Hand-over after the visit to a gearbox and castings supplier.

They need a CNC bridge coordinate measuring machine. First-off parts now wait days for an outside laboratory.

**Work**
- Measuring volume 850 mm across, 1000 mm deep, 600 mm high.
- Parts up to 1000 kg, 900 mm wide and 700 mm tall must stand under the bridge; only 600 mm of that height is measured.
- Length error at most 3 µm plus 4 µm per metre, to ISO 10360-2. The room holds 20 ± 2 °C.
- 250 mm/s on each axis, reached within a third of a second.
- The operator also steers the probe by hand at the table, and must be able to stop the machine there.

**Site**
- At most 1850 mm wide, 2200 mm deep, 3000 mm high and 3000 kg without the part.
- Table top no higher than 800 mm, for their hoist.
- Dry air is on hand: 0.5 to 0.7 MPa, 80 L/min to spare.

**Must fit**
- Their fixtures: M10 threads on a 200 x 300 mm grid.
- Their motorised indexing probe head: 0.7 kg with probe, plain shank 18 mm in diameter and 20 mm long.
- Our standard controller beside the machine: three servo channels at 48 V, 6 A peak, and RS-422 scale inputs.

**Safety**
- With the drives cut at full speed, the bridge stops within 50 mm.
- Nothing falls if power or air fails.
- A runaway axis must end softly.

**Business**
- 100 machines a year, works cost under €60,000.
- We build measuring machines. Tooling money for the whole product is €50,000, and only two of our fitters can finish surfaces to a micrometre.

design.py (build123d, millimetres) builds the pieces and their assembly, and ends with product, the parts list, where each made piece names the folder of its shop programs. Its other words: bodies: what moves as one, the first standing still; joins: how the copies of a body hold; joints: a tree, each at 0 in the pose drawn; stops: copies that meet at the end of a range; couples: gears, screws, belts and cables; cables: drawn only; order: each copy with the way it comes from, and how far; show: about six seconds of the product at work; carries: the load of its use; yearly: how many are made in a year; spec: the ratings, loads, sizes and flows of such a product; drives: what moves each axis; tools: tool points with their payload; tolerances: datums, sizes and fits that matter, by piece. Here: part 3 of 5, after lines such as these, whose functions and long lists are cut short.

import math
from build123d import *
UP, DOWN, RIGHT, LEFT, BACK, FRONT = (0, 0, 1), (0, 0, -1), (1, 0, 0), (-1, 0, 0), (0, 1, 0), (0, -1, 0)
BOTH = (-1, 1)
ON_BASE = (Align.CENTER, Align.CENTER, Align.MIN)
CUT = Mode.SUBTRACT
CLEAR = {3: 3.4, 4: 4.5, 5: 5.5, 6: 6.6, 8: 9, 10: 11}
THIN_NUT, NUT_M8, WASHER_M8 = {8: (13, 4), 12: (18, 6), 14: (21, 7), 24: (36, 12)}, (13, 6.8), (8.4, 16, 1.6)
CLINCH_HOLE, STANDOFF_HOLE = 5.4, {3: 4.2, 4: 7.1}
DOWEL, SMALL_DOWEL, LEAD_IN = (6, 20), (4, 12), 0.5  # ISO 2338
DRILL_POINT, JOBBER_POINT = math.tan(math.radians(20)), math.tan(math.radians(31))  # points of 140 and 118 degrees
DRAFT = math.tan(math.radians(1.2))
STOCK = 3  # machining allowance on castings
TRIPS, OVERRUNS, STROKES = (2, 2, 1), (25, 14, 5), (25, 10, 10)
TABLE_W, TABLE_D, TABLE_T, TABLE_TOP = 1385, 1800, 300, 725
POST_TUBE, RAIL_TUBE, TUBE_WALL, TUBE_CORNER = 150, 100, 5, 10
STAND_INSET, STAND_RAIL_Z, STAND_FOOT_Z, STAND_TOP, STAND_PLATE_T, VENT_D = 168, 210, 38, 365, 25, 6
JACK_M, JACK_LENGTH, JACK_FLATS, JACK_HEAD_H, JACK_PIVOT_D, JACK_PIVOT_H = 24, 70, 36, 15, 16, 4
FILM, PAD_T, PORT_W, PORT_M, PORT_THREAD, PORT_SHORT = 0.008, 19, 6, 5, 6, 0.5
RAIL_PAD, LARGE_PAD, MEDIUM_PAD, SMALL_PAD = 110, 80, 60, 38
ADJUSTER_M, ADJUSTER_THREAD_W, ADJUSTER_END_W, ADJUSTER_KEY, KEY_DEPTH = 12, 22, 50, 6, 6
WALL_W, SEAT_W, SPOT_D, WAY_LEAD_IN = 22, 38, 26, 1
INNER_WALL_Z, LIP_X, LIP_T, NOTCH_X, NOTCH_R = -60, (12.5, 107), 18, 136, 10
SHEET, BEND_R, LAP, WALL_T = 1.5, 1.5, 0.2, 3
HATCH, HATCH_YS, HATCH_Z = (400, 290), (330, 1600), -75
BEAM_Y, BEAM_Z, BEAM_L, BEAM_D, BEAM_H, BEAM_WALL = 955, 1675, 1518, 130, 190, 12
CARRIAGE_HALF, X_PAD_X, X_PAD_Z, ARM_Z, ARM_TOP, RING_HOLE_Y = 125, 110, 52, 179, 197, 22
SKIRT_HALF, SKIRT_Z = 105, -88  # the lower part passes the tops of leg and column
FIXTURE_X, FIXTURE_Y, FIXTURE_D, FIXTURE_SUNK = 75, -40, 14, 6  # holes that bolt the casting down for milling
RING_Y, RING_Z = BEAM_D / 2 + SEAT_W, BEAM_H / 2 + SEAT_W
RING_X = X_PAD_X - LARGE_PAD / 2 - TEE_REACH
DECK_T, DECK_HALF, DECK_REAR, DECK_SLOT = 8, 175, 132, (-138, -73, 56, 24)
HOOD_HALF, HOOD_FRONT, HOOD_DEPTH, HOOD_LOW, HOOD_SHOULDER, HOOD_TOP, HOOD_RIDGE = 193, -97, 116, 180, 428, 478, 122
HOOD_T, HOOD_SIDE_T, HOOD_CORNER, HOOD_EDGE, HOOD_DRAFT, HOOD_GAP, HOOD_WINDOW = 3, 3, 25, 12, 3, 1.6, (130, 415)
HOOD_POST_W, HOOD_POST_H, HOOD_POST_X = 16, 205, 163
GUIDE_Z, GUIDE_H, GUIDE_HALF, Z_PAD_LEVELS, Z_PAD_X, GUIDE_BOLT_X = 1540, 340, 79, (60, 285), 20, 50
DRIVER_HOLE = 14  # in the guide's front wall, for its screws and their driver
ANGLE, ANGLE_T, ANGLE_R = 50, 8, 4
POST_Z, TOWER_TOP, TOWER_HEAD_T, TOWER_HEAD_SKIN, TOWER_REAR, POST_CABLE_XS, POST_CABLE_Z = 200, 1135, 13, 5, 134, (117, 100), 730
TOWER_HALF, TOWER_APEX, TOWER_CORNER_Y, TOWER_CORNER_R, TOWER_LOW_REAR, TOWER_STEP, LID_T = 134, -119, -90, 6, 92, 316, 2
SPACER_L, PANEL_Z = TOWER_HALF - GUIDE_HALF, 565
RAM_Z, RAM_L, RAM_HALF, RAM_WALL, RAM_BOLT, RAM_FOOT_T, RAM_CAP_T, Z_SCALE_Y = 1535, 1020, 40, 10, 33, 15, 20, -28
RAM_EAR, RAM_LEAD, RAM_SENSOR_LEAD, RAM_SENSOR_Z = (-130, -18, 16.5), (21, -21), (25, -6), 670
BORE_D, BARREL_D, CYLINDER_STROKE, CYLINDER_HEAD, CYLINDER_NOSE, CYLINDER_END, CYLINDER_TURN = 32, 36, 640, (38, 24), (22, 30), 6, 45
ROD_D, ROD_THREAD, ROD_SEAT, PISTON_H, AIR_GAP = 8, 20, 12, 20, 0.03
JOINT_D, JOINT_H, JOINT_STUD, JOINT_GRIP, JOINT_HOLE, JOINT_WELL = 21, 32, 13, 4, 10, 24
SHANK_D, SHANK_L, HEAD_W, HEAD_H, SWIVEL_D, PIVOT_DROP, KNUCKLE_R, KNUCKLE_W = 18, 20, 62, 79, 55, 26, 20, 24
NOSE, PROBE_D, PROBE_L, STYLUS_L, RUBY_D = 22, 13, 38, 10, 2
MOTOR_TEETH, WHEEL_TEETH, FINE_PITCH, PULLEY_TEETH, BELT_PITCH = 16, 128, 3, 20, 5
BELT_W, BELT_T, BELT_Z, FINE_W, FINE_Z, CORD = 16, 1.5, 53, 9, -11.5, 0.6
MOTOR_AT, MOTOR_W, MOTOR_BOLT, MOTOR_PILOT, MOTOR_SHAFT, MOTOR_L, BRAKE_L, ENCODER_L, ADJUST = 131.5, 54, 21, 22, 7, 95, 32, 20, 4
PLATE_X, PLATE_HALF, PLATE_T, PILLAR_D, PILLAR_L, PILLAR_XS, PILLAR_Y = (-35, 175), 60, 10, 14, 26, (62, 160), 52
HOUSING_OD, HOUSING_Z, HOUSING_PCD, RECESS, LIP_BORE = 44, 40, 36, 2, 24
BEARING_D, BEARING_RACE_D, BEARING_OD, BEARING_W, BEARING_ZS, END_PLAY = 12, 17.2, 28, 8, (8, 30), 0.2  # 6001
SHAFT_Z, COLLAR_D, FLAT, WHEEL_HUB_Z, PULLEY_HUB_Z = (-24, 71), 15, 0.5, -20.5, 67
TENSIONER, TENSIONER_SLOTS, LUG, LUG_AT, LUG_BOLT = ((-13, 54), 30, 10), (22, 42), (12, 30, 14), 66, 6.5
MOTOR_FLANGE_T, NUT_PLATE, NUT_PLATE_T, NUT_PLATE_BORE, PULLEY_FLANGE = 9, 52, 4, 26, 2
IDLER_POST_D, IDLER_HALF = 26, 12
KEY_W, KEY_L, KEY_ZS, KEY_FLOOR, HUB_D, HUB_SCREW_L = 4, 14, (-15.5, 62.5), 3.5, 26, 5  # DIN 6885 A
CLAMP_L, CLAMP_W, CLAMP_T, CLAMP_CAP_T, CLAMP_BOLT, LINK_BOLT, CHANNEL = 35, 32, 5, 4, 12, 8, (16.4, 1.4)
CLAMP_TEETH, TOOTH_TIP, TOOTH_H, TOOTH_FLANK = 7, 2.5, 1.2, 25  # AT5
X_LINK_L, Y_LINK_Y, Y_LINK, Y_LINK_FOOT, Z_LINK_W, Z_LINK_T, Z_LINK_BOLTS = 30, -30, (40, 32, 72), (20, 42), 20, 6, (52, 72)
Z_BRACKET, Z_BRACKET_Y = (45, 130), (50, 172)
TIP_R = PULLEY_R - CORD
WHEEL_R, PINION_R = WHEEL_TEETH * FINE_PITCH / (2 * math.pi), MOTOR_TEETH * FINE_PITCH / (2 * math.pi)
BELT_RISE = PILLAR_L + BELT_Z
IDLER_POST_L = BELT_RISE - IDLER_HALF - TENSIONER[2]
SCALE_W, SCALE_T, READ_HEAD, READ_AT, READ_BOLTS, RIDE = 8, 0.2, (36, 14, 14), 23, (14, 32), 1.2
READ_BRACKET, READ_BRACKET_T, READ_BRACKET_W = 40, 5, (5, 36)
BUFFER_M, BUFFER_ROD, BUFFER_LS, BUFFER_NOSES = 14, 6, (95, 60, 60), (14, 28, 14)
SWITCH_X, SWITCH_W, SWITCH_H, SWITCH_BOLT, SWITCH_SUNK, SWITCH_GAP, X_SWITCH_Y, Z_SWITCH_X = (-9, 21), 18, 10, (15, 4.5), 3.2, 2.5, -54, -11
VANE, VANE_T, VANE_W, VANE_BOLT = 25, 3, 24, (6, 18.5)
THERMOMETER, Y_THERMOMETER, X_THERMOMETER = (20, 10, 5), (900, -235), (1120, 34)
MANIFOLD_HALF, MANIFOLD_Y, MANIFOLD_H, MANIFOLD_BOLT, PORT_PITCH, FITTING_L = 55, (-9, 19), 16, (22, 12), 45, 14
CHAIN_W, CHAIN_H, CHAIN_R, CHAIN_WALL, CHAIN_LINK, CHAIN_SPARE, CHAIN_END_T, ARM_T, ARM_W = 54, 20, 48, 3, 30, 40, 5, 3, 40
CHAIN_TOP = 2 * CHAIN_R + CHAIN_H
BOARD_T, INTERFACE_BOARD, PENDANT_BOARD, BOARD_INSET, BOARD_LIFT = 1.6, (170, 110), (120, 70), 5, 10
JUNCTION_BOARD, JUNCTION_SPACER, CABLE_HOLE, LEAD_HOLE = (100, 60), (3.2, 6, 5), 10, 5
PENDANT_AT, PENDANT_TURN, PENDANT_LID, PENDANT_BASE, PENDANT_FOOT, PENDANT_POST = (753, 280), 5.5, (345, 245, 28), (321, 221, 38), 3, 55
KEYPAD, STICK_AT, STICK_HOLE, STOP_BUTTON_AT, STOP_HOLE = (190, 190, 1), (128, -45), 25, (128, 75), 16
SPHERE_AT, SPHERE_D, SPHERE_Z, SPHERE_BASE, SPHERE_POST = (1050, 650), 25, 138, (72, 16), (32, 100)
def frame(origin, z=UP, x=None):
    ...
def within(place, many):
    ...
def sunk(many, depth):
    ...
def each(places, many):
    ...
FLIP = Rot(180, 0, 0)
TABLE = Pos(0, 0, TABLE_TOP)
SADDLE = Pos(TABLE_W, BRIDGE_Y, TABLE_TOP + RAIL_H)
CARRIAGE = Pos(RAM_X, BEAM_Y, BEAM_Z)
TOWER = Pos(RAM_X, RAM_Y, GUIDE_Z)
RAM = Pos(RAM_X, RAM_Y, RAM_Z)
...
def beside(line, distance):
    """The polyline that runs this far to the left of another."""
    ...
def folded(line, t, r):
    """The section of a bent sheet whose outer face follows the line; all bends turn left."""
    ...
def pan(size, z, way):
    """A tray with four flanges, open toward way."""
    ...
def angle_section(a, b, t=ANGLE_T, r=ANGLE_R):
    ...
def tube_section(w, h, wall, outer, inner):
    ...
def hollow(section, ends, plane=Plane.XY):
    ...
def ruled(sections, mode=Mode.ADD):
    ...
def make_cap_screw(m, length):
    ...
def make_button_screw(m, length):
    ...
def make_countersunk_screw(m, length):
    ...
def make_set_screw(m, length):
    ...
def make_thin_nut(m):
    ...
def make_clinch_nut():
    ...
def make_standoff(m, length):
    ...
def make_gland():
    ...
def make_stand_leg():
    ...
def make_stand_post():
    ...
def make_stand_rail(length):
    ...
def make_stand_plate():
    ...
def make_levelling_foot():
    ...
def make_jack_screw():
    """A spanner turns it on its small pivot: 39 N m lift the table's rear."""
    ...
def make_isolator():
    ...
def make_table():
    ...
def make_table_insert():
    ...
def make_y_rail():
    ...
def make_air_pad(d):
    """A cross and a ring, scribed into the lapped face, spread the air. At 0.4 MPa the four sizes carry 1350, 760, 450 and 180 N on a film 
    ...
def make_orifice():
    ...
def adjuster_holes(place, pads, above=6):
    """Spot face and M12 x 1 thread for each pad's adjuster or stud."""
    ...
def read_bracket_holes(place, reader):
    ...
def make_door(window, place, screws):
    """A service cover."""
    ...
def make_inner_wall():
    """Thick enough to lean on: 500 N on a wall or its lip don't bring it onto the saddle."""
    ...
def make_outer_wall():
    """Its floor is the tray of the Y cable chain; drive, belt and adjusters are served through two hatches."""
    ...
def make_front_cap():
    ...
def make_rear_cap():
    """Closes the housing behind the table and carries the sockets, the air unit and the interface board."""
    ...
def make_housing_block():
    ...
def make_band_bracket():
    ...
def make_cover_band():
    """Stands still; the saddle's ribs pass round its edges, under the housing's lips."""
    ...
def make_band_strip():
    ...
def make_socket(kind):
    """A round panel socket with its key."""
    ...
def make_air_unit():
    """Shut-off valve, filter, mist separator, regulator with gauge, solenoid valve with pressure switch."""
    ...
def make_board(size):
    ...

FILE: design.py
# ================================================================ drive units
def make_drive_plate():
    with BuildPart() as part:
        prism(outline([(PLATE_X[0], -30), (PILLAR_XS[0] - 15, -PLATE_HALF), (PLATE_X[1], -PLATE_HALF), (PLATE_X[1], PLATE_HALF), (PILLAR_XS[0] - 15, PLATE_HALF), (PLATE_X[0], 30)], 8), (0, PLATE_T))
        pin(HOUSING_OD, PLATE_T - RECESS, PLATE_T, mode=CUT)
        pin(LIP_BORE, 0, PLATE_T, mode=CUT)
        through(HOUSING_SCREWS, CLEAR[4], PLATE_T)
        through(PILLAR_SCREWS, CLEAR[6], PLATE_T)
        slots([MOTOR], MOTOR_PILOT + 0.2, ADJUST, PLATE_T)
        slots([Pos(s.position.X, s.position.Y, PLATE_T) for s in MOTOR_SCREWS], CLEAR[4], ADJUST, PLATE_T)
    return part.part


def make_motor_nut_plate():
    """Slides with the motor behind the drive plate, so that the motor's screws are worked from the open side."""
    with BuildPart() as part:
        prism(oblong(span(NUT_PLATE / 2), span(NUT_PLATE / 2), 3), (0, NUT_PLATE_T))
        pin(NUT_PLATE_BORE, 0, NUT_PLATE_T, mode=CUT)
        through(within(MOTOR_NUT, sunk(MOTOR_SCREWS, MOTOR_FLANGE_T + PLATE_T)), 4, NUT_PLATE_T)
    return part.part


HOUSING_FLOOR = BEARING_ZS[1] + BEARING_W + END_PLAY
HOUSING_OUTSIDE = sleeve(HOUSING_OD - 0.05, LIP_BORE, BEARING_ZS[0], HOUSING_Z)
HOUSING_INSIDE = [(LIP_BORE / 2, HOUSING_FLOOR), (BEARING_OD / 2, HOUSING_FLOOR), (BEARING_OD / 2, BEARING_ZS[0] + 0.5), (BEARING_OD / 2 + 0.5, BEARING_ZS[0])]


def make_bearing_housing():
    with BuildPart() as part:
        turned(HOUSING_OUTSIDE[1:] + HOUSING_INSIDE)
        tapped(sunk(HOUSING_SCREWS, PLATE_T - RECESS), 4, 10)
    return part.part


COLLAR_Z = (BEARING_ZS[0] + BEARING_W, BEARING_ZS[1])
END_R, SEAT_R, SEAT_Z = BEARING_D / 2 - 0.01, BEARING_D / 2 + 0.005, (BEARING_ZS[0], BEARING_ZS[1] + BEARING_W)  # the pulleys slide on, the bearings are pressed
SHAFT_ENDS = sleeve(2 * END_R, 0, *SHAFT_Z)
SHAFT_PROFILE = [*SHAFT_ENDS[:3], (END_R, SEAT_Z[0] - 1), (SEAT_R, SEAT_Z[0]), (SEAT_R, COLLAR_Z[0]), (COLLAR_D / 2, COLLAR_Z[0]), (COLLAR_D / 2, COLLAR_Z[1]), (SEAT_R, COLLAR_Z[1]), (SEAT_R, SEAT_Z[1]), (END_R, SEAT_Z[1] + 1), *SHAFT_ENDS[3:]]


def make_drive_shaft():
    with BuildPart() as part:
        turned(SHAFT_PROFILE)
        slots(sunk(KEYS, -KEY_W), KEY_W, KEY_L - KEY_W, KEY_W)
    return part.part


def make_key():
    with BuildPart() as part:
        with BuildSketch():
            SlotOverall(KEY_L, KEY_W)
        extrude(amount=KEY_W)
    return part.part


def keyed_bore(set_screw):
    pin(BEARING_D, *SHAFT_Z, mode=CUT)
    block(span(KEY_W / 2 + 0.01), (0, KEY_FLOOR + KEY_W + 0.3), SHAFT_Z, CUT)
    through([set_screw], 4, HUB_SCREW_L, 1)


PILLAR_PROFILE, IDLER_POST_PROFILE = sleeve(PILLAR_D, CLEAR[6], 0, PILLAR_L), sleeve(IDLER_POST_D, 8.5, 0, IDLER_POST_L)


def make_pillar():
    with BuildPart() as part:
        turned(PILLAR_PROFILE)
    return part.part


def make_idler_post():
    with BuildPart() as part:
        turned(IDLER_POST_PROFILE)
    return part.part


def toothed(teeth, tip, groove, z, flange=0):
    with BuildSketch() as rim:
        Circle(tip)
        with PolarLocations(tip, teeth):
            Rectangle(groove, groove, mode=CUT)
    prism(rim.sketch, z)
    if flange:
        pin(2 * (tip + flange), z[0] - 1, z[0])
        pin(2 * (tip + flange), z[1], z[1] + 1)


FINE_CORD = 0.4
FINE_FACE, BELT_FACE = (FINE_Z - FINE_W / 2 - 1, FINE_Z + FINE_W / 2 + 1), (BELT_Z - BELT_W / 2 - 1, BELT_Z + BELT_W / 2 + 1)


def make_reduction_pulley():
    with BuildPart() as part:
        toothed(WHEEL_TEETH, WHEEL_R - FINE_CORD, 2, FINE_FACE)
        pin(2 * WHEEL_R - 16, FINE_FACE[0], FINE_Z, mode=CUT)
        pin(HUB_D, SHAFT_Z[0], FINE_Z)
        keyed_bore(SET_SCREWS[0])
    return part.part


def make_drive_pulley():
    with BuildPart() as part:
        toothed(PULLEY_TEETH, TIP_R, 2.6, BELT_FACE, PULLEY_FLANGE)
        pin(HUB_D, BELT_FACE[1], SHAFT_Z[1])
        keyed_bore(SET_SCREWS[1])
    return part.part


def make_motor_pinion():
    with BuildPart() as part:
        toothed(MOTOR_TEETH, PINION_R - FINE_CORD, 1.8, FINE_FACE, PULLEY_FLANGE)
        pin(19, FINE_FACE[1], 3)
        pin(MOTOR_SHAFT + 0.02, FINE_FACE[0] - 1, 3, mode=CUT)
        through([Pos(-MOTOR_AT, 0, 0) * PINION_SCREW], 4, SET_SCREW_L + 1, 1)
    return part.part


def make_idler_wheel():
    with BuildPart() as part:
        toothed(PULLEY_TEETH, TIP_R, 2.6, span(BELT_W / 2 + 1), PULLEY_FLANGE)
        pin(16.1, -IDLER_HALF, IDLER_HALF, mode=CUT)
        pin(22.1, -6.1, 6.1, mode=CUT)
    return part.part


def make_idler_hub():
    with BuildPart() as part:
        pin(16, -IDLER_HALF, IDLER_HALF)
        pin(22, -6, 6)
        pin(8.1, -IDLER_HALF, IDLER_HALF, mode=CUT)
    return part.part


def make_belt(centres, first, second, width, thickness):
    def loop(more):
        slope = math.asin((first - second) / centres)
        a, b = (Vector(x + (r + more) * math.sin(slope), (r + more) * math.cos(slope)) for x, r in ((0, first), (centres, second)))
        with BuildSketch() as face:
            with BuildLine():
                Line(a, b)
                ThreePointArc(b, (centres + second + more, 0), (b.X, -b.Y))
                Line((b.X, -b.Y), (a.X, -a.Y))
                ThreePointArc((a.X, -a.Y), (-first - more, 0), a)
            make_face()
        return face.sketch

    with BuildPart() as part:
        hollow((loop(thickness), loop(0)), span(width / 2))
    return part.part


ARMATURE_D, ARMATURE_Z, MOTOR_SHAFT_OUT = 32, (14, 74), 28


def make_motor_stator():
    with BuildPart() as part:
        prism(oblong(span(MOTOR_W / 2), span(MOTOR_W / 2), 4), (0, MOTOR_FLANGE_T))
        pin(MOTOR_W - 3, MOTOR_FLANGE_T, MOTOR_L)
        pin(MOTOR_PILOT, -2, 0)
        block((MOTOR_W / 2 - 6, MOTOR_W / 2 + 6), span(10), (MOTOR_L - 25, MOTOR_L - 3))
        pin(ARMATURE_D + 0.8, ARMATURE_Z[0] - 0.1, ARMATURE_Z[1] + 0.1, mode=CUT)
        pin(MOTOR_SHAFT + 0.06, -2, MOTOR_L, mode=CUT)
        through(within(MOTOR, MOTOR_SCREWS), CLEAR[4], MOTOR_FLANGE_T)
    return part.part


def make_motor_rotor():
    with BuildPart() as part:
        pin(MOTOR_SHAFT, -MOTOR_SHAFT_OUT, MOTOR_L - 1)
        pin(ARMATURE_D, *ARMATURE_Z)
        block(span(MOTOR_SHAFT), (MOTOR_SHAFT / 2 - FLAT, MOTOR_SHAFT), (-MOTOR_SHAFT_OUT, -4), CUT)
    return part.part


def make_motor_brake():
    with BuildPart() as part:
        turned(sleeve(MOTOR_W - 2, MOTOR_SHAFT + 1, 0, BRAKE_L, 1))
    return part.part


def make_motor_encoder():
    with BuildPart() as part:
        turned(sleeve(46, 0, 0, ENCODER_L, 2))
    return part.part


def make_tensioner():
    x, width, t = TENSIONER
    with BuildPart() as part:
        prism(oblong(x, span(width / 2), 4), (0, t))
        pin(8, 0, t, mode=CUT)
        slots(TENSIONER_SCREWS, CLEAR[6], 2 * ADJUST, t)
    return part.part


def make_tension_lug():
    with BuildPart() as part:
        block(span(LUG[0] / 2), span(LUG[1] / 2), (0, LUG[2]))
        through(within(Pos(LUG_AT, 0, 0), LUG_SCREWS), CLEAR[4], LUG[2])
        through([frame((LUG[0] / 2, 0, TENSIONER[2] / 2), RIGHT)], 5, LUG[0])
    return part.part


def make_belt_clamp():
    """The belt's back lies in its channel; the cap is tightened onto the rims, and squeezes the belt by 0.1."""
    width, depth = CHANNEL
    with BuildPart() as part:
        prism(oblong(span(CLAMP_L / 2), span(CLAMP_W / 2), 2), (-depth, CLAMP_T))
        block(span(CLAMP_L), span(width / 2), (-depth, 0), CUT)
        through(sunk(CLAMP_SCREWS, CLAMP_CAP_T), 3, depth + CLAMP_T)
        countersunk(LINK_SCREWS, 4, CLAMP_T)
    return part.part


def clamp_cap_section():
    """Along the belt and toward the clamp; its grooves have the shape of the belt's AT5 teeth."""
    face, floor, end = -CHANNEL[1], -BELT_T - TOOTH_H, CLAMP_L / 2
    mouth = TOOTH_TIP / 2 + (face - floor) * math.tan(math.radians(TOOTH_FLANK))
    groove = ((-mouth, face), (-TOOTH_TIP / 2, floor), (TOOTH_TIP / 2, floor), (mouth, face))
    teeth = [((k - (CLAMP_TEETH - 1) / 2) * BELT_PITCH + x, z) for k in range(CLAMP_TEETH) for x, z in groove]
    return [(-end, face), *teeth, (end, face), (end, face - CLAMP_CAP_T), (-end, face - CLAMP_CAP_T)]


def make_clamp_cap():
    with BuildPart() as part:
        prism(outline(clamp_cap_section()), span(CLAMP_W / 2), Plane.XZ)
        through(CLAMP_SCREWS, CLEAR[3], CLAMP_CAP_T)
    return part.part


def make_y_link():
    """Its foot reaches under the lip and runs between the Y buffers, so that they push where the belt pulls."""
    (length, width, height), toe, instep = Y_LINK, Y_LINK_FOOT[0] - BELT_RISE, Y_LINK_FOOT[1]
    with BuildPart() as part:
        prism(outline([(width / 2, 0, 1), (width / 2, height, 1), (-width / 2, height, 1), (-width / 2, instep, 10), (toe, instep, 4), (toe, 0, 4)]), span(length / 2), Plane.YZ)
        tapped(LINK_SCREWS, 4, 8)
        tapped(within(LINKS[0], sunk(Y_LINK_SCREWS, LIP_T)), 5, 14)
    return part.part


def make_x_link():
    with BuildPart() as part:
        prism(Pos(X_LINK_HEEL, 0) * outline(angle_section(ANGLE, ANGLE)), span(X_LINK_L / 2), Plane.YZ)
        through(LINK_SCREWS, 4, ANGLE_T)
        through(within(LINKS[1], X_LINK_SCREWS), CLEAR[5], ANGLE_T)
    return part.part


def make_z_link():
    with BuildPart() as part:
        prism(oblong((-CLAMP_L / 2, Z_LINK_BOLTS[1] + Z_LINK_W / 2), span(Z_LINK_W / 2), 2), (0, Z_LINK_T))
        through(LINK_SCREWS, 4, Z_LINK_T)
        countersunk(within(LINKS[2], Z_LINK_SCREWS), 5, Z_LINK_T)
    return part.part


def make_z_drive_bracket():
    with BuildPart() as part:
        prism(outline(angle_section(*Z_BRACKET)), (-Z_BRACKET_Y[1], -Z_BRACKET_Y[0]), Plane.XZ)
        through(within(Z_BRACKET_AT, sunk(each(DRIVES[2:], PILLAR_SCREWS), PLATE_T + PILLAR_L)), 6, ANGLE_T + ANGLE_R)
        through(within(Z_BRACKET_AT, Z_BRACKET_SCREWS), CLEAR[6], ANGLE_T)
    return part.part


# ================================================================ stops, scales, chains
def make_stop_bracket():
    with BuildPart() as part:
        prism(outline(angle_section(ANGLE, ANGLE)), span(ANGLE / 2), Plane.XZ)
        through(STOP_SCREWS, CLEAR[6], ANGLE_T)
        through([BUFFER_HOLE], BUFFER_M, ANGLE_T)
    return part.part


def make_buffer(k):
    with BuildPart() as part:
        turned(sleeve(BUFFER_M, 0, -BUFFER_LS[k], 0, 1))
        turned(sleeve(BUFFER_ROD, 0, -1, STROKES[k]))
        hexagon(ADJUSTER_KEY, -BUFFER_LS[k], KEY_DEPTH - BUFFER_LS[k], CUT)
    return part.part


def make_limit_switch():
    with BuildPart() as part:
        prism(oblong(SWITCH_X, span(SWITCH_W / 2), 1), (0, SWITCH_H))
        counterbored(SWITCH_SCREWS, 3, SWITCH_GRIP, SWITCH_SUNK)
    return part.part


VANE_SECTION = angle_section(VANE, VANE, VANE_T, 2)


def make_limit_vane():
    with BuildPart() as part:
        prism(outline(VANE_SECTION), span(VANE_W / 2), Plane.XZ)
        through(VANE_SCREWS, CLEAR[4], VANE_T)
    return part.part

def make_thermometer():
    with BuildPart() as part:
        prism(oblong(span(THERMOMETER[0] / 2), span(THERMOMETER[1] / 2), 1), (0, THERMOMETER[2]))
    return part.part


def make_scale(length):
    with BuildPart() as part:
        block(span(length / 2), span(SCALE_W / 2), (0, SCALE_T))
    return part.part


def make_read_head():
    with BuildPart() as part:
        block((READ_AT - READ_HEAD[0] / 2 + 1, READ_AT + READ_HEAD[0] / 2), span(READ_Y), (RIDE, RIDE + READ_HEAD[2]))
        chamfer(part.edges().filter_by(Axis.Y).group_by(Axis.Z)[-1], 2)
        through(READ_HEAD_SCREWS, CLEAR[3], READ_HEAD[1])
    return part.part


def make_read_bracket():
    with BuildPart() as part:
        prism(Pos(0, READ_Y) * outline(angle_section(READ_BRACKET, READ_BRACKET, READ_BRACKET_T, 3)), READ_BRACKET_W)
        through(READ_BRACKET_SCREWS, CLEAR[4], READ_BRACKET_T)
        through(sunk(READ_HEAD_SCREWS, READ_HEAD[1]), 3, READ_BRACKET_T)
    return part.part


def make_chain(travel, place, screws):
    fixed, loop = chain_ends(travel)

    def band(half, width, mode):
        line = [(fixed, CHAIN_H / 2 - half), (loop, CHAIN_H / 2 - half), (loop, CHAIN_TOP - CHAIN_H / 2 + half), (ARM_W / 2, CHAIN_TOP - CHAIN_H / 2 + half)]
        inner = beside(line, -2 * half)
        with BuildSketch() as face:
            with BuildLine():
                for points, r in ((line, CHAIN_R + half), (inner, CHAIN_R - half)):
                    low, high = (loop, points[0][1]), (loop, points[3][1])
                    Line(points[0], low)
                    ThreePointArc(low, (loop - r, CHAIN_TOP / 2), high)
                    Line(high, points[3])
                Line(line[0], inner[0])
                Line(line[3], inner[3])
            make_face()
        prism(face.sketch, span(width / 2), Plane.XZ, mode)

    with BuildPart() as part:
        band(CHAIN_H / 2, CHAIN_W, Mode.ADD)
        band(CHAIN_H / 2 - CHAIN_WALL, CHAIN_W - 2 * CHAIN_WALL, CUT)
        gaps = [(end - CHAIN_LINK * k, 0, z) for end, z in ((fixed - 15, CHAIN_H / 2), (-5, CHAIN_TOP - CHAIN_H / 2)) for k in range(1, int((end - loop) / CHAIN_LINK))]
        with Locations(*gaps):
            Box(CHAIN_LINK / 2, CHAIN_W - 2 * CHAIN_WALL, CHAIN_H, mode=CUT)
        block((fixed - CHAIN_LINK, fixed), span(CHAIN_W / 2), (0, CHAIN_END_T))
        through([Pos(s.position.X, s.position.Y, CHAIN_END_T) for s in within(place, screws)], 4, CHAIN_END_T)
    return part.part


def make_chain_end():
    with BuildPart() as part:
        block(span(ARM_W / 2), span(CHAIN_W / 2 + CHAIN_WALL), (CHAIN_TOP - CHAIN_H, CHAIN_TOP + CHAIN_END_T))
        block(span(ARM_W / 2), span(CHAIN_W / 2 + 0.2), (0, CHAIN_TOP + 0.2), CUT)
        through(sunk(CHAIN_END_SCREWS, ARM_T), 4, CHAIN_END_T)
    return part.part


def make_chain_arm(reach, top, place, screws):
    """Tows a chain; reach is the way across to the face that it is screwed to."""
    low, tip = CHAIN_TOP + CHAIN_END_T, -math.copysign(CHAIN_W / 2 + CHAIN_WALL, reach)
    line = [(tip, low), (reach, low), (reach, top)]
    with BuildPart() as part:
        prism(folded(line if reach > 0 else line[::-1], ARM_T, ARM_T), span(ARM_W / 2), Plane.YZ)
        through(CHAIN_END_SCREWS, CLEAR[4], ARM_T)
        through(within(place, screws), CLEAR[5], ARM_T)
    return part.part


def make_grommet():
    with BuildPart() as part:
        pin(CABLE_HOLE + 0.3, -ANGLE_T, 0)
        pin(CABLE_HOLE + 3, 0, 2)
        pin(6, -ANGLE_T, 2, mode=CUT)
    return part.part


def make_regulator():
    with BuildPart() as part:
        prism(oblong(span(18), span(33), 4), (0, 4))
        block(span(18), span(18), (4, 45))
        pin(28, 45, 85)
        pin(10, -30, 0, [frame((0, 0, 16), RIGHT)])
        pin(10, -30, 0, [frame((0, 0, 34), RIGHT)])
        through(within(REGULATOR, REGULATOR_SCREWS), CLEAR[4], 4)
    return part.part


# ================================================================ X carriage
def carriage_casting():
    """As cast, parted across its middle: a ring round the beam, with an arm over and one under the front cover."""
    y, z, end = RING_Y + STOCK + 1, RING_Z + STOCK + 1, CARRIAGE_HALF + STOCK
    a, b = BEAM_D / 2 + WALL_W - 1, BEAM_H / 2 + WALL_W - 1
    nose, top = ARM_FRONT - 6, ARM_TOP + STOCK + 1
    outside = [(nose, -z), (y, -z), (y, z), (-a, z), (-a, top), (nose, top), (nose, ARM_Z), (-RING_Y - STOCK, ARM_Z), (-RING_Y - STOCK, -b), (nose, -b)]
    inside = [(-a, -b), (-a, b), (a, b), (a, -b)]

    def section(points, x, radius):
        closed = beside([points[-1], *points, points[0]], abs(x) * DRAFT)[1:-1]
        return Plane.YZ.offset(x) * outline(closed, radius)

    with BuildPart() as part:
        ruled([section(outside, x, 5) for x in (-end, 0, end)])
        ruled([section(inside, x, 10) for x in (-end - 1, 0, end + 1)], CUT)
    return part.part


NECK_REAR = -BEAM_D / 2 - WALL_W + 8


def make_carriage():
    with BuildPart() as part:
        add(carriage_casting())
        block(span(CARRIAGE_HALF), (ARM_FRONT, RING_Y), (-RING_Z, ARM_TOP), Mode.INTERSECT)
        block(span(CARRIAGE_HALF), (NECK_REAR, RING_Y), (RING_Z, ARM_TOP), CUT)
        for s in BOTH:
            block((s * SKIRT_HALF, s * CARRIAGE_HALF), (ARM_FRONT, RING_Y), (-RING_Z, SKIRT_Z), CUT)
        adjuster_holes(CARRIAGE, X_PADS)
        for at, across in zip(CARRIAGE_FIXTURE, (2 * RING_Y + STOCK + 1, 2 * RING_Z)):
            drilled(at, FIXTURE_D, FIXTURE_SUNK, JOBBER_POINT)
            through(at, CLEAR[6], across)
        through([Pos(s * RING_X, RING_HOLE_Y, RING_Z) for s in BOTH], CABLE_HOLE, SEAT_W - WALL_W + 3)  # air tubes
        tapped(within(CARRIAGE, sunk(GUIDE_SCREWS, GUIDE_HALF - GUIDE_IN)), 8, 16)
        tapped(within(CARRIAGE, sunk(DECK_SCREWS, DECK_T)), 6, 14)
        reamed(within(CARRIAGE, GUIDE_DOWELS))
        for at, m, start in ((X_LINK_SCREWS, 5, ANGLE_T), (X_ARM_SCREWS, 5, ARM_T), (each(VANES, VANE_SCREWS), 4, VANE_T), (each(MANIFOLDS[1:2], MANIFOLD_SCREWS), 4, MANIFOLD_H)):
            tapped(within(CARRIAGE, sunk(at, start)), m, 10)
        read_bracket_holes(CARRIAGE, READERS[1])
    return part.part


def make_deck():
    front, shoulder = ARM_FRONT + 4, HOOD_FRONT + HOOD_T
    x, y, length, width = DECK_SLOT
    right = [(CARRIAGE_HALF, front, 4), (CARRIAGE_HALF, shoulder, 3), (DECK_HALF, shoulder, 8), (DECK_HALF, DECK_REAR, 8)]
    with BuildPart() as part:
        prism(outline(right + [(-a, b, r) for a, b, r in right[::-1]]), (0, DECK_T))
        prism(oblong((x - length / 2, x + length / 2), (y - width / 2, y + width / 2), 6), (0, DECK_T), mode=CUT)  # cable way
        countersunk(within(DECK, DECK_SCREWS), 6, DECK_T)
        through(within(DECK, HOOD_POSTS), CLEAR[6], DECK_T)
        for at, m, start in ((Z_BRACKET_SCREWS, 6, ANGLE_T), (each(MANIFOLDS[2:], MANIFOLD_SCREWS), 4, MANIFOLD_H), (REGULATOR_SCREWS, 4, 4), (each(JUNCTIONS[1:], JUNCTION_FEET), 3, 0)):
            through(within(DECK, sunk(at, start)), m, DECK_T)
        tapped(within(DECK, sunk(each(HOODS, HOOD_SCREWS), HOOD_T)), 4, 7)
    return part.part


def make_hood_post():
    """Holds the rear hood near its top; the front hood stands between that hood and the ram cover"""
    with BuildPart() as part:
        block(span(HOOD_POST_W / 2), span(HOOD_POST_W / 2), (0, HOOD_POST_H))
        tapped(sunk([HOOD_POST_SCREW], DECK_T), 6, 14)
        tapped(sunk([HOOD_TOP_SCREW], HOOD_T), 4, 8)
    return part.part


def hood_body(inset, depth, low):
    """The carriage cover's shape from its seam outward, inset by a wall."""
    def section(z):
        right = [(HOOD_HALF, low), (HOOD_HALF, HOOD_SHOULDER - HOOD_LOW), (HOOD_RIDGE, HOOD_TOP - HOOD_LOW)]
        points = right + [(-x, y) for x, y in right[::-1]]
        more = inset + z * math.tan(math.radians(HOOD_DRAFT))
        return Pos(0, 0, z) * outline(beside([points[-1], *points, points[0]], more)[1:-1], HOOD_CORNER - inset)

    with BuildPart() as part:
        ruled([section(z) for z in depth])
        fillet(part.edges().group_by(Axis.Z)[-1], HOOD_EDGE - inset)
    return part.part


def make_hood(front):
    with BuildPart() as part:
        add(hood_body(0, (-1, HOOD_DEPTH), -40))
        add(hood_body(HOOD_SIDE_T, (-2, HOOD_DEPTH - HOOD_T), -40), mode=CUT)
        block(span(HOOD_HALF + 1), (0, HOOD_TOP), (HOOD_GAP / 2, HOOD_DEPTH), Mode.INTERSECT)
        through(HOOD_SCREWS, CLEAR[4], HOOD_T)
        if front:
            prism(oblong(span(HOOD_WINDOW[0]), (-20, HOOD_WINDOW[1] - HOOD_LOW), 10), (HOOD_DEPTH - HOOD_T - 1, HOOD_DEPTH), mode=CUT)
        else:
            through(within(HOODS[1], each(HOOD_POSTS, [HOOD_TOP_SCREW])), CLEAR[4], HOOD_T)
    return part.part


# ================================================================ ram guide and tower
GUIDE_SECTION = (2 * GUIDE_HALF, 2 * GUIDE_HALF, GUIDE_HALF - GUIDE_IN, 3, 4)


def make_ram_guide():
    wall = GUIDE_HALF - GUIDE_IN
    with BuildPart() as part:
        hollow(tube_section(*GUIDE_SECTION), (0, GUIDE_H))
        through(within(TOWER, lock_seats(Z_PADS)), ADJUSTER_M, wall)
        through(within(TOWER, GUIDE_SCREWS), CLEAR[8], wall)
        through(within(TOWER, sunk(GUIDE_SCREWS, -GUIDE_IN - GUIDE_HALF)), DRIVER_HOLE, wall)
        through(within(TOWER, sunk(POST_SCREWS, ANGLE_T)), 6, wall)
        reamed(within(TOWER, facing(GUIDE_DOWELS)), wall)
        tapped(within(TOWER, SIDE_SPACERS + sunk(LID_SCREWS, LID_T)), 4, 10)
        read_bracket_holes(TOWER, READERS[2])
    return part.part


def post_section(side):
    return [(side * (GUIDE_HALF + x), POST_FRONT + y, r) for x, y, r in angle_section(ANGLE, ANGLE)]


def make_tower_post(side):
    """The left post carries the Z stops and switches, the right one the Z tensioner and the loops to the ram."""
    k = side > 0
    with BuildPart() as part:
        prism(outline(post_section(side)), (POST_Z, TOWER_TOP - TOWER_HEAD_T))
        through(within(TOWER, POST_SCREWS[3 * k:3 * k + 3]), CLEAR[6], ANGLE_T)
        tapped(within(TOWER, sunk(TOWER_HEAD_SCREWS[2 * k:2 * k + 2], TOWER_HEAD_T - 5) + REAR_SPACERS[k:k + 1]), 4, 10)
        if k:
            through(within(TOWER, GROMMETS[:2]), CABLE_HOLE, ANGLE_T)
            through(within(TOWER, sunk(each(IDLERS[2:], TENSIONER_SCREWS), TENSIONER[2])), 6, ANGLE_T)
            through(within(TOWER, sunk(each(IDLERS[2:], LUG_SCREWS), LUG[2])), 4, ANGLE_T)
        else:
            through(within(TOWER, sunk(each(STOPS[4:], STOP_SCREWS), ANGLE_T)), 6, ANGLE_T + ANGLE_R)
            through(within(TOWER, sunk(each(SWITCHES[4:], SWITCH_SCREWS), SWITCH_GRIP)), 3, ANGLE_T)
    return part.part


def tower_outline(out, rear):
    """The ram cover's inside, grown by out: a rolled front, a short flat and a bend at each side."""
    flat, corner = 4, Vector(TOWER_HALF - TOWER_CORNER_R, TOWER_CORNER_Y + TOWER_CORNER_R / 2)
    slope = 2 * math.atan((corner.Y - TOWER_CORNER_R - TOWER_APEX) / corner.X)
    normal, along = Vector(math.sin(slope), -math.cos(slope)), Vector(math.cos(slope), math.sin(slope))
    bend = corner + normal * TOWER_CORNER_R
    roll = bend - along * flat
    radius = roll.X / math.sin(slope)
    apex = (0, roll.Y - radius * (1 - math.cos(slope)) - out)
    r = TOWER_CORNER_R + out
    right = [roll + normal * out, bend + normal * out, corner + (normal + Vector(1, 0)).normalized() * r, corner + Vector(r, 0), Vector(TOWER_HALF + out, rear)]
    left = [Vector(-p.X, p.Y) for p in right]
    with BuildSketch() as face:
        with BuildLine():
            ThreePointArc(left[0], apex, right[0])
            for p in (left, right):
                Line(p[0], p[1])
                ThreePointArc(p[1], p[2], p[3])
                Line(p[3], p[4])
            Line(left[4], right[4])
        make_face()
    return face.sketch


def make_tower_head():
    with BuildPart() as part:
        prism(tower_outline(0, TOWER_REAR), (0, TOWER_HEAD_T))
        for x, y in ((span(115), (-75, -22)), (span(60), (22, 115))):
            prism(oblong(x, y, 12), (0, TOWER_HEAD_T - TOWER_HEAD_SKIN), mode=CUT)
        counterbored(within(TOWER_HEAD, TOWER_HEAD_SCREWS), 4, TOWER_HEAD_T, 5)
        pin(JOINT_WELL, JOINT_GRIP, TOWER_HEAD_T, mode=CUT)
        pin(JOINT_HOLE, 0, JOINT_GRIP, mode=CUT)
        tapped(within(TOWER_HEAD, sunk(SIDE_EDGE_SCREWS + REAR_EDGE_SCREWS, SHEET)), 4, 9)
    return part.part


def make_ram_cover():
    with BuildPart() as part:
        hollow((tower_outline(SHEET, TOWER_REAR + SHEET), tower_outline(0, TOWER_REAR + SHEET)), (-LID_T, TOWER_TOP))
        block(span(2 * TOWER_HALF), (TOWER_LOW_REAR, 2 * TOWER_REAR), (-LID_T, TOWER_STEP), CUT)  # clears the beam's front cover
        through(within(TOWER, RAM_COVER_SCREWS), CLEAR[4], SHEET)
    return part.part


def make_tower_panel():
    with BuildPart() as part:
        block(span(TOWER_HALF - 0.5), (TOWER_REAR, TOWER_REAR + SHEET), (PANEL_Z, TOWER_TOP))
        through(within(TOWER, PANEL_SCREWS), CLEAR[4], SHEET)
    return part.part


def make_tower_lid():
    with BuildPart() as part:
        prism(tower_outline(-0.6, GUIDE_HALF), (-LID_T, 0))
        prism(oblong(span(RAM_HALF + 2), span(RAM_HALF + 2), 2), (-LID_T, 0), mode=CUT)
        through(within(TOWER, LID_SCREWS), CLEAR[4], LID_T)
    return part.part


# ================================================================ ram, balance cylinder and probe
RAM_SECTION = (2 * RAM_HALF, 2 * RAM_HALF, RAM_WALL, 1, 8)


def make_ram():
    """Its four ways are ground before the hard coat and lapped after it; it goes into its guide from above."""
    with BuildPart() as part:
        hollow(tube_section(*RAM_SECTION), (0, RAM_L))
        for across in (RIGHT, BACK):
            way_lead_in(RAM_HALF, 0, 1, Plane((0, 0, 0), x_dir=UP, z_dir=across), 2 * RAM_HALF)
        tapped(within(RAM, sunk(RAM_FOOT_SCREWS, RAM_FOOT_T - 6) + sunk(RAM_CAP_SCREWS, RAM_CAP_T - 6)), 5, 14)
        through(within(RAM, sunk(Z_LINK_SCREWS, Z_LINK_T)), 5, RAM_WALL)
        reamed(within(RAM, RAM_DOWELS), dowel=SMALL_DOWEL)
    return part.part


def make_ram_foot():
    with BuildPart() as part:
        prism(oblong(span(RAM_HALF), span(RAM_HALF), 2), (0, RAM_FOOT_T))
        pin(SHANK_D, 0, RAM_FOOT_T, mode=CUT)  # takes the probe head's plain shank
        counterbored(within(HEAD, RAM_FOOT_SCREWS), 5, RAM_FOOT_T, 6)
        reamed(within(HEAD, facing(RAM_DOWELS[:2])), dowel=SMALL_DOWEL)
        through(within(HEAD, [SHANK_SCREW]), 8, SHANK_SCREW_L + 2, RAM_HALF)
    return part.part


def make_ram_cap():
    """Carries the balance cylinder by its nose; its ear runs between the Z buffers and past the Z switches."""
    h, (x, front, rear) = RAM_HALF, RAM_EAR
    with BuildPart() as part:
        prism(outline([(h, -h, 2), (h, h, 2), (-h, h, 2), (-h, rear, 8), (x, rear, 4), (x, front, 4), (-h, front, 8), (-h, -h, 2)]), (0, RAM_CAP_T))
        pin(CYLINDER_NOSE[0] + 0.5, 0, RAM_CAP_T, mode=CUT)
        through(within(RAM_CAP, GROMMETS[2:]), CABLE_HOLE, RAM_CAP_T)
        through([Pos(*RAM_SENSOR_LEAD, RAM_CAP_T)], LEAD_HOLE, RAM_CAP_T)
        counterbored(within(RAM_CAP, RAM_CAP_SCREWS), 5, RAM_CAP_T, 6)
        reamed(within(RAM_CAP, facing(RAM_DOWELS[2:])), dowel=SMALL_DOWEL)
    return part.part


PASSAGE_X, PASSAGE_D = 10, 3


def make_cylinder_barrel():
    """Piston and rod float in it on gaps of air, without seals; the room under the piston is vented."""
    (head_d, head_l), floor = CYLINDER_HEAD, -CYLINDER_HEAD[1] - CYLINDER_STROKE - PISTON_H
    with BuildPart() as part:
        pin(BARREL_D, floor - CYLINDER_END, -head_l)
        pin(head_d, -head_l, 0)
        turned(sleeve(CYLINDER_NOSE[0], 0, -2, CYLINDER_NOSE[1], 1))
        block((BARREL_D / 2, head_d), span(head_d), (-head_l, 0), CUT)
        pin(BORE_D, floor, -head_l, mode=CUT)
        pin(ROD_D + AIR_GAP, -head_l, CYLINDER_NOSE[1], mode=CUT)
        pin(PASSAGE_D, floor - CYLINDER_END, floor, mode=CUT)
        through([CYLINDER_PORT], PORT_M, BARREL_D / 2 - PASSAGE_X + PASSAGE_D / 2)
        pin(PASSAGE_D, -head_l, -head_l / 2, [Pos(PASSAGE_X, 0, 0)], CUT)
    return part.part


def make_cylinder_rod():
    with BuildPart() as part:
        pin(BORE_D - AIR_GAP, PISTON_TOP - PISTON_H, PISTON_TOP)
        pin(ROD_D, PISTON_TOP, ROD_TOP)
    return part.part


def make_rod_joint():
    with BuildPart() as part:
        hexagon(NUT_M8[0], 0, ROD_SEAT)
        turned(sleeve(JOINT_D, 0, ROD_SEAT, JOINT_H, 1))
        pin(ROD_D, JOINT_H, JOINT_H + JOINT_STUD)
        pin(ROD_D, 0, ROD_SEAT + 2, mode=CUT)
    return part.part


def make_probe_head():
    with BuildPart() as part:
        prism(oblong(span(HEAD_W / 2), span(HEAD_W / 2), 14), (-HEAD_H, 0))
        chamfer(part.edges().group_by(Axis.Z)[0], 4)
        badge = [frame((0, -HEAD_W / 2, -HEAD_H * 0.65), FRONT)]
        pin(32, 0, 2, badge)
        pin(24, 1, 2, badge, CUT)
        pin(SHANK_D - 0.02, 0, SHANK_L)
        pin(8, 5, SHANK_L, mode=CUT)
        pin(20.1, -HEAD_H, 12 - HEAD_H, mode=CUT)
        pin(30.1, 5.9 - HEAD_H, 12.1 - HEAD_H, mode=CUT)
    return part.part


def make_head_swivel():
    top, across = PIVOT_DROP - 0.2, [frame((0, 0, 0), RIGHT)]
    with BuildPart() as part:
        prism(outline([(-KNUCKLE_R, top), (-KNUCKLE_R, -KNUCKLE_R, KNUCKLE_R - 1), (KNUCKLE_R, -KNUCKLE_R, KNUCKLE_R - 1), (KNUCKLE_R, top)]), span(SWIVEL_D), Plane.YZ)
        pin(SWIVEL_D, -KNUCKLE_R, top, mode=Mode.INTERSECT)
        pin(SWIVEL_D - 1, KNUCKLE_R + 1, top)
        block(span(KNUCKLE_W / 2 + 0.1), span(SWIVEL_D), (-KNUCKLE_R, KNUCKLE_R + 1), CUT)
        pin(10.06, -KNUCKLE_W / 2 - 8, KNUCKLE_W / 2 + 8, across, CUT)
        pin(20.04, top, PIVOT_DROP + 12)
        pin(30, PIVOT_DROP + 6, PIVOT_DROP + 12)
    return part.part


def make_head_knuckle():
    across = [frame((0, 0, 0), RIGHT)]
    with BuildPart() as part:
        pin(2 * KNUCKLE_R, -KNUCKLE_W / 2, KNUCKLE_W / 2, across)
        pin(10, -KNUCKLE_W / 2 - 7, KNUCKLE_W / 2 + 7, across)
        pin(KNUCKLE_W - 2, -NOSE, 0)
        pin(8, -NOSE, 7 - NOSE, mode=CUT)  # M8 probe mount
    return part.part


def make_probe():
    r = PROBE_D / 2
    with BuildPart() as part:
        turned([(0, 5), (4, 5), (4, 0), (r, 0), (r, -18), (r - 0.5, -18), (r - 0.5, -19), (r, -19), (r, 7 - PROBE_L), (2, -PROBE_L), (1, -PROBE_L), (1, 4 - PROBE_L), (0, 4 - PROBE_L)])
    return part.part


def make_stylus():
    with BuildPart() as part:
        turned([(0, 3), (1, 3), (1, 0), (1.5, 0), (1.5, -3), (0.7, -4), (0.7, -STYLUS_L), (0, -STYLUS_L)])
        with Locations((0, 0, -STYLUS_L)):
            Sphere(RUBY_D / 2)
    return part.part


# ================================================================ pendant and reference sphere
def make_pendant_base():
    with BuildPart() as part:
        pan(PENDANT_BASE, PENDANT_FOOT, 1)
        through(sunk(PENDANT_POSTS, -PENDANT_FOOT - SHEET), CLEAR[4], SHEET)
        through(sunk(board_holes(PENDANT_BOARD), -PENDANT_FOOT - SHEET), STANDOFF_HOLE[3], SHEET)
        through([PENDANT_GLAND], 12.4, SHEET)
    return part.part


def make_pendant_lid():
    x, y, length, width = KEYPAD_SLOT
    with BuildPart() as part:
        pan(PENDANT_LID, PENDANT_TOP, -1)
        through(sunk(PENDANT_POSTS, -PENDANT_TOP), STANDOFF_HOLE[4], SHEET)
        through(STICKS, STICK_HOLE + 0.4, SHEET)
        through([Pos(*STOP_BUTTON_AT, PENDANT_TOP)], STOP_HOLE + 0.4, SHEET)
        slots([Pos(x, y, PENDANT_TOP)], width, length, SHEET)
    return part.part


def make_keypad():
    with BuildPart() as part:
        prism(oblong(span(KEYPAD[0] / 2), span(KEYPAD[1] / 2), 4), (0, KEYPAD[2]))
        for centre, count in (((52, -30), (4, 5)), ((-42, -60), (4, 2)), ((0, 65), (9, 2))):
            with Locations((*centre, KEYPAD[2])), GridLocations(19, 22, *count):
                Box(14, 16, 1.2, align=ON_BASE)
    return part.part


def make_joystick():
    with BuildPart() as part:
        r = STICK_HOLE / 2
        turned([(0, -28), (r, -28), (r, 0), (16, 0), (16, 3), (10, 6), (5, 12), (3, 14), (3, 22), (6, 24), (7, 44), (5, 56), (0, 58)])
    return part.part


def make_stop_button():
    with BuildPart() as part:
        r = STOP_HOLE / 2
        turned([(0, -28), (r, -28), (r, 0), (11, 0), (11, 4), (7, 5), (7, 10), (14, 11), (14, 16), (9, 20), (0, 21)])
    return part.part


def make_ring_nut(d):
    with BuildPart() as part:
        hexagon(d + 5, 0, 4)
        pin(d, 0, 4, mode=CUT)
    return part.part


SPHERE_BASE_PROFILE = [(CLEAR[10] / 2, 0), (SPHERE_BASE[0] / 2 - 0.5, 0), (SPHERE_BASE[0] / 2, 0.5), (SPHERE_BASE[0] / 2, SPHERE_BASE[1] - 2), (SPHERE_BASE[0] / 2 - 2, SPHERE_BASE[1]), (CLEAR[10] / 2, SPHERE_BASE[1])]
SPHERE_STUD, SPHERE_THREAD = SPHERE_BASE[1] + 16, (6, 12)
SPHERE_POST_PROFILE = [(0, -SPHERE_STUD), (4, -SPHERE_STUD), (5, 1 - SPHERE_STUD), (5, 0), (SPHERE_POST[0] / 2 - 0.5, 0), (SPHERE_POST[0] / 2, 0.5), (SPHERE_POST[0] / 2, SPHERE_POST[1] - 6), (SPHERE_POST[0] / 2 - 6, SPHERE_POST[1]), (0, SPHERE_POST[1])]


def make_sphere_base():
    with BuildPart() as part:
        turned(SPHERE_BASE_PROFILE)
    return part.part


def make_sphere_post():
    with BuildPart() as part:
        turned(SPHERE_POST_PROFILE)
        tapped([Pos(0, 0, SPHERE_POST[1])], *SPHERE_THREAD)
    return part.part


def make_reference_sphere():
    rise = SPHERE_Z - SPHERE_BASE[1] - SPHERE_POST[1]
    with BuildPart() as part:
        turned([(0, -8), (3, -8), (3, 0), (6, 0), (6, 3), (4, 5), (4, rise), (0, rise)])
        with Locations((0, 0, rise)):
            Sphere(SPHERE_D / 2)
    return part.part


# ================================================================ screws: standard, thread, length, seats
CAP, BUTTON, COUNTERSUNK, GRUB = "ISO4762", "ISO7380", "ISO10642", "ISO4026"
SCREW_SHAPES = {CAP: make_cap_screw, BUTTON: make_button_screw, COUNTERSUNK: make_countersunk_screw, GRUB: make_set_screw}
SCREWS = {
    "Rail screw": (CAP, 10, 60, RAIL_SCREWS),
    "Lip screw": (CAP, 8, 30, LIP_SCREWS),
    "Base screw": (COUNTERSUNK, 6, 25, BASE_SCREWS),
    "Column screw": (COUNTERSUNK, 8, 25, COLUMN_SCREWS),
    "Beam screw": (CAP, 10, 25, BEAM_SCREWS),
    "Shoe screw": (CAP, 6, 40, SHOE_SCREWS),
    "Guard screw": (CAP, 6, 70, GUARD_SCREWS),
    "Door screw": (BUTTON, 4, 8, COLUMN_DOOR_SCREWS + LEG_DOOR_SCREWS),
    "End cap screw": (COUNTERSUNK, 6, 20, END_CAP_SCREWS),
    "Rear cover screw": (BUTTON, 4, 8, REAR_COVER_SCREWS),

    "Block screw": (CAP, 6, 30, each(BLOCKS, [BLOCK_SCREW])),
    "Tray screw": (BUTTON, 4, 8, TRAY_SCREWS),
    "Hatch screw": (BUTTON, 4, 6, each(HATCHES, HATCH_SCREWS)),
    "Wall screw": (BUTTON, 4, 10, each(BLOCKS, [WALL_SCREW]) + FRONT_CAP_SCREWS + REAR_CAP_SCREWS),
    "Floor screw": (BUTTON, 6, 12, FLOOR_SCREWS),
    "Band bracket screw": (BUTTON, 6, 12, BAND_BRACKET_SCREWS),
    "Strip screw": (BUTTON, 4, 8, each(BAND_STRIPS, STRIP_SCREWS)),
    "Air unit screw": (BUTTON, 4, 8, AIR_UNIT_SCREWS),
    "Board screw": (BUTTON, 3, 10, sunk(each([INTERFACE], board_holes(INTERFACE_BOARD)) + each([PENDANT * PENDANT_PCB], board_holes(PENDANT_BOARD)), -BOARD_T)),
    "Pillar screw": (CAP, 6, 45, each(DRIVES, PILLAR_SCREWS)),
    "Housing screw": (CAP, 4, 16, each(DRIVES, HOUSING_SCREWS)),
    "Motor screw": (CAP, 4, 25, each(DRIVES, MOTOR_SCREWS)),
    "Pulley set screw": (GRUB, 4, HUB_SCREW_L, each(DRIVES, SET_SCREWS)),
    "Pinion set screw": (GRUB, 4, SET_SCREW_L, each(DRIVES, [PINION_SCREW])),
    "Tensioner screw": (CAP, 6, 20, each(IDLERS, TENSIONER_SCREWS)),
    "Lug screw": (CAP, 4, 20, each(IDLERS, LUG_SCREWS)),
    "Tension screw": (CAP, 5, TENSION_SCREW_L, each(IDLERS, [TENSION_SCREW])),
    "Idler screw": (CAP, 8, 90, each(IDLERS, [IDLER_SCREW])),
    "Clamp screw": (CAP, 3, 10, each(CLAMPS, CLAMP_SCREWS)),
    "Link screw": (COUNTERSUNK, 4, 10, each(CLAMPS, LINK_SCREWS)),
    "Z link screw": (COUNTERSUNK, 5, 16, Z_LINK_SCREWS),
    "Y link screw": (CAP, 5, 30, Y_LINK_SCREWS),
    "X link screw": (CAP, 5, 16, X_LINK_SCREWS),
    "Z bracket screw": (CAP, 6, 16, Z_BRACKET_SCREWS),
    "Stop screw": (CAP, 6, 16, each(STOPS, STOP_SCREWS)),
    "Switch screw": (CAP, 3, 12, each(SWITCHES, SWITCH_SCREWS)),
    "Vane screw": (BUTTON, 4, 10, each(VANES, VANE_SCREWS)),
    "Read bracket screw": (CAP, 4, 12, each(READERS, READ_BRACKET_SCREWS)),
    "Read head screw": (CAP, 3, 20, each(READERS, READ_HEAD_SCREWS)),
    "Chain end screw": (BUTTON, 4, 8, each(CHAINS, CHAIN_END_SCREWS)),
    "Chain screw": (BUTTON, 4, 8, CHAIN_SCREWS),
    "Arm screw": (CAP, 5, 12, Y_ARM_SCREWS + X_ARM_SCREWS),
    "Guide screw": (CAP, 8, 30, GUIDE_SCREWS),
    "Deck screw": (COUNTERSUNK, 6, 20, DECK_SCREWS),
    "Post screw": (CAP, 6, 20, POST_SCREWS),
    "Tower head screw": (CAP, 4, 16, TOWER_HEAD_SCREWS),
    "Ram cover screw": (BUTTON, 4, 8, RAM_COVER_SCREWS),
    "Panel screw": (BUTTON, 4, 8, PANEL_SCREWS),
    "Lid screw": (BUTTON, 4, 8, LID_SCREWS),
    "Hood screw": (BUTTON, 4, 8, each(HOODS, HOOD_SCREWS) + each(HOOD_POSTS, [HOOD_TOP_SCREW])),
    "Hood post screw": (CAP, 6, 20, each(HOOD_POSTS, [HOOD_POST_SCREW])),
    "Ram foot screw": (CAP, 5, 20, RAM_FOOT_SCREWS),
    "Ram cap screw": (CAP, 5, 25, RAM_CAP_SCREWS),
    "Shank screw": (GRUB, 8, SHANK_SCREW_L, [SHANK_SCREW]),
    "Manifold screw": (CAP, 4, 25, each(MANIFOLDS, MANIFOLD_SCREWS)),
    "Regulator screw": (CAP, 4, 12, REGULATOR_SCREWS),
    "Junction screw": (BUTTON, 3, 12, sunk(each(JUNCTIONS, board_holes(JUNCTION_BOARD)), -BOARD_T)),
    "Pendant screw": (BUTTON, 4, 8, [PENDANT * p * frame((0, 0, PENDANT_FOOT), DOWN) for p in PENDANT_POSTS]),
}
CLINCH_NUTS = [s * Pos(0, 0, -3 - SHEET) * FLIP for s in AIR_UNIT_SCREWS]
BOARD_STANDOFFS = sunk(each([INTERFACE], board_holes(INTERFACE_BOARD)) + each([PENDANT * PENDANT_PCB], board_holes(PENDANT_BOARD)), BOARD_LIFT)
PENDANT_STANDOFFS = [PENDANT * p * frame((0, 0, PENDANT_TOP), DOWN) for p in PENDANT_POSTS]
ALL_GLANDS = GLANDS + [PENDANT * PENDANT_GLAND]
STOP_BUTTON = PENDANT * Pos(*STOP_BUTTON_AT, PENDANT_TOP)
TEES, ELBOWS = [inlet(p) for p in TEE_PADS], [inlet(p, toward) for p, toward in LAST_PADS] + [CYLINDER * CYLINDER_PORT]
SPACERS = SIDE_SPACERS + REAR_SPACERS
ALL_DOWELS = [place for places in DOWELS.values() for place in places]
PILLARS = sunk(each(DRIVES, PILLAR_SCREWS), PLATE_T + PILLAR_L)
BEARINGS = each(DRIVES, [Pos(0, 0, z) for z in BEARING_ZS])
LONG_BELTS = [i * Pos(0, 0, BELT_RISE) for i in IDLERS]
PROBE = PIVOT * Pos(0, 0, -NOSE)
STYLUS = PROBE * Pos(0, 0, -PROBE_L)
TIP = (STYLUS * Pos(0, 0, -STYLUS_L)).position


def copies(shape, places):
    return [place * shape for place in places]


def screws(name):
    standard, m, length, places = SCREWS[name]
    return copies(SCREW_SHAPES[standard](m, length), places)


def behind(places):
    """Where a nut sits on the back of a sheet."""
    return [p * Pos(0, 0, -SHEET) * FLIP for p in places]


if __name__ == "__main__":
    assembly = Compound(children=[
        *copies(make_stand_leg(), [Pos(x, y, STAND_FOOT_Z + STAND_PLATE_T) for x, y in CORNERS]),  # Stand leg
        *copies(make_stand_rail(CROSS_RAIL_L), [Pos(TABLE_W / 2, y, STAND_RAIL_Z) for y in STAND_YS]),  # Cross rail
        *copies(make_stand_rail(LONG_RAIL_L), [frame((x, TABLE_D / 2, STAND_RAIL_Z), UP, BACK) for x in STAND_XS]),  # Long rail
        Pos(*REAR_POST, STAND_RAIL_Z + POST_TUBE / 2) * make_stand_post(),  # Stand post-1
        *copies(make_stand_plate(), TOP_PLATES + FOOT_PLATES),  # Stand plate
        *copies(make_levelling_foot(), [Pos(x, y, 0) for x, y in CORNERS]),  # Levelling foot
        *copies(make_jack_screw(), JACKS),  # Jack screw
        *copies(make_thin_nut(JACK_M), sunk(TOP_PLATES, -STAND_PLATE_T) + [p * FLIP for p in FOOT_PLATES]),  # Jack nut
        *copies(make_isolator(), ISOLATORS),  # Isolator
        TABLE * make_table(),  # Table-1
        *copies(make_table_insert(), INSERTS),  # Table insert
        SADDLE * make_y_rail(),  # Y rail-1
        TABLE * make_inner_wall(),  # Inner wall-1
        TABLE * make_outer_wall(),  # Outer wall-1
        *copies(make_door(HATCH, HERE, HATCH_SCREWS), HATCHES),  # Housing hatch
        TABLE * make_front_cap(),  # Front cap-1
        TABLE * make_rear_cap(),  # Rear cap-1
        *copies(make_housing_block(), BLOCKS),  # Housing block
        *copies(make_clinch_nut(), CLINCH_NUTS),  # Clinch nut
        *copies(make_band_bracket(), BAND_BRACKETS),  # Band bracket
        SADDLE * make_cover_band(),  # Cover band-1
        *copies(make_band_strip(), BAND_STRIPS),  # Band strip
        *copies(make_socket("Y motor"), SOCKETS["Y motor"]),  # Y motor socket
        *copies(make_ring_nut(SOCKET_DS["Y motor"]), behind(SOCKETS["Y motor"])),  # Y motor socket nut
        *copies(make_socket("X motor"), SOCKETS["X motor"]),  # X motor socket
        *copies(make_ring_nut(SOCKET_DS["X motor"]), behind(SOCKETS["X motor"])),  # X motor socket nut
        *copies(make_socket("Z motor"), SOCKETS["Z motor"]),  # Z motor socket
        *copies(make_ring_nut(SOCKET_DS["Z motor"]), behind(SOCKETS["Z motor"])),  # Z motor socket nut
        *copies(make_socket("control"), SOCKETS["control"]),  # Socket
        *copies(make_ring_nut(SOCKET_DS["control"]), behind(SOCKETS["control"])),  # Socket nut
        *copies(make_socket("scale"), SOCKETS["scale"]),  # Scale socket
        *copies(make_ring_nut(SOCKET_DS["scale"]), behind(SOCKETS["scale"])),  # Scale socket nut
        *copies(make_socket("head"), SOCKETS["head"]),  # Head socket
        *copies(make_ring_nut(SOCKET_DS["head"]), behind(SOCKETS["head"])),  # Head socket nut
        *copies(make_socket("pendant"), SOCKETS["pendant"]),  # Pendant socket
        *copies(make_ring_nut(SOCKET_DS["pendant"]), behind(SOCKETS["pendant"])),  # Pendant socket nut
        *copies(make_socket("workpiece"), SOCKETS["workpiece"]),  # Workpiece socket
        *copies(make_ring_nut(SOCKET_DS["workpiece"]), behind(SOCKETS["workpiece"])),  # Workpiece socket nut
        *copies(make_gland(), ALL_GLANDS),  # Gland
        *copies(make_ring_nut(12), behind(ALL_GLANDS)),  # Gland nut
        AIR_UNIT * make_air_unit(),  # Air unit-1
        INTERFACE * make_board(INTERFACE_BOARD),  # Interface board-1
        *copies(make_standoff(3, BOARD_LIFT), BOARD_STANDOFFS),  # Board standoff
        *copies(make_air_pad(RAIL_PAD), sunk(PADS_OF[RAIL_PAD], -FILM)),  # Rail air pad
        *copies(make_air_pad(LARGE_PAD), sunk(PADS_OF[LARGE_PAD], -FILM)),  # Large air pad
        *copies(make_air_pad(MEDIUM_PAD), sunk(PADS_OF[MEDIUM_PAD], -FILM)),  # Medium air pad
        *copies(make_air_pad(SMALL_PAD), sunk(PADS_OF[SMALL_PAD], -FILM)),  # Small air pad
        *copies(make_orifice(), sunk(PADS, -FILM)),  # Pad orifice
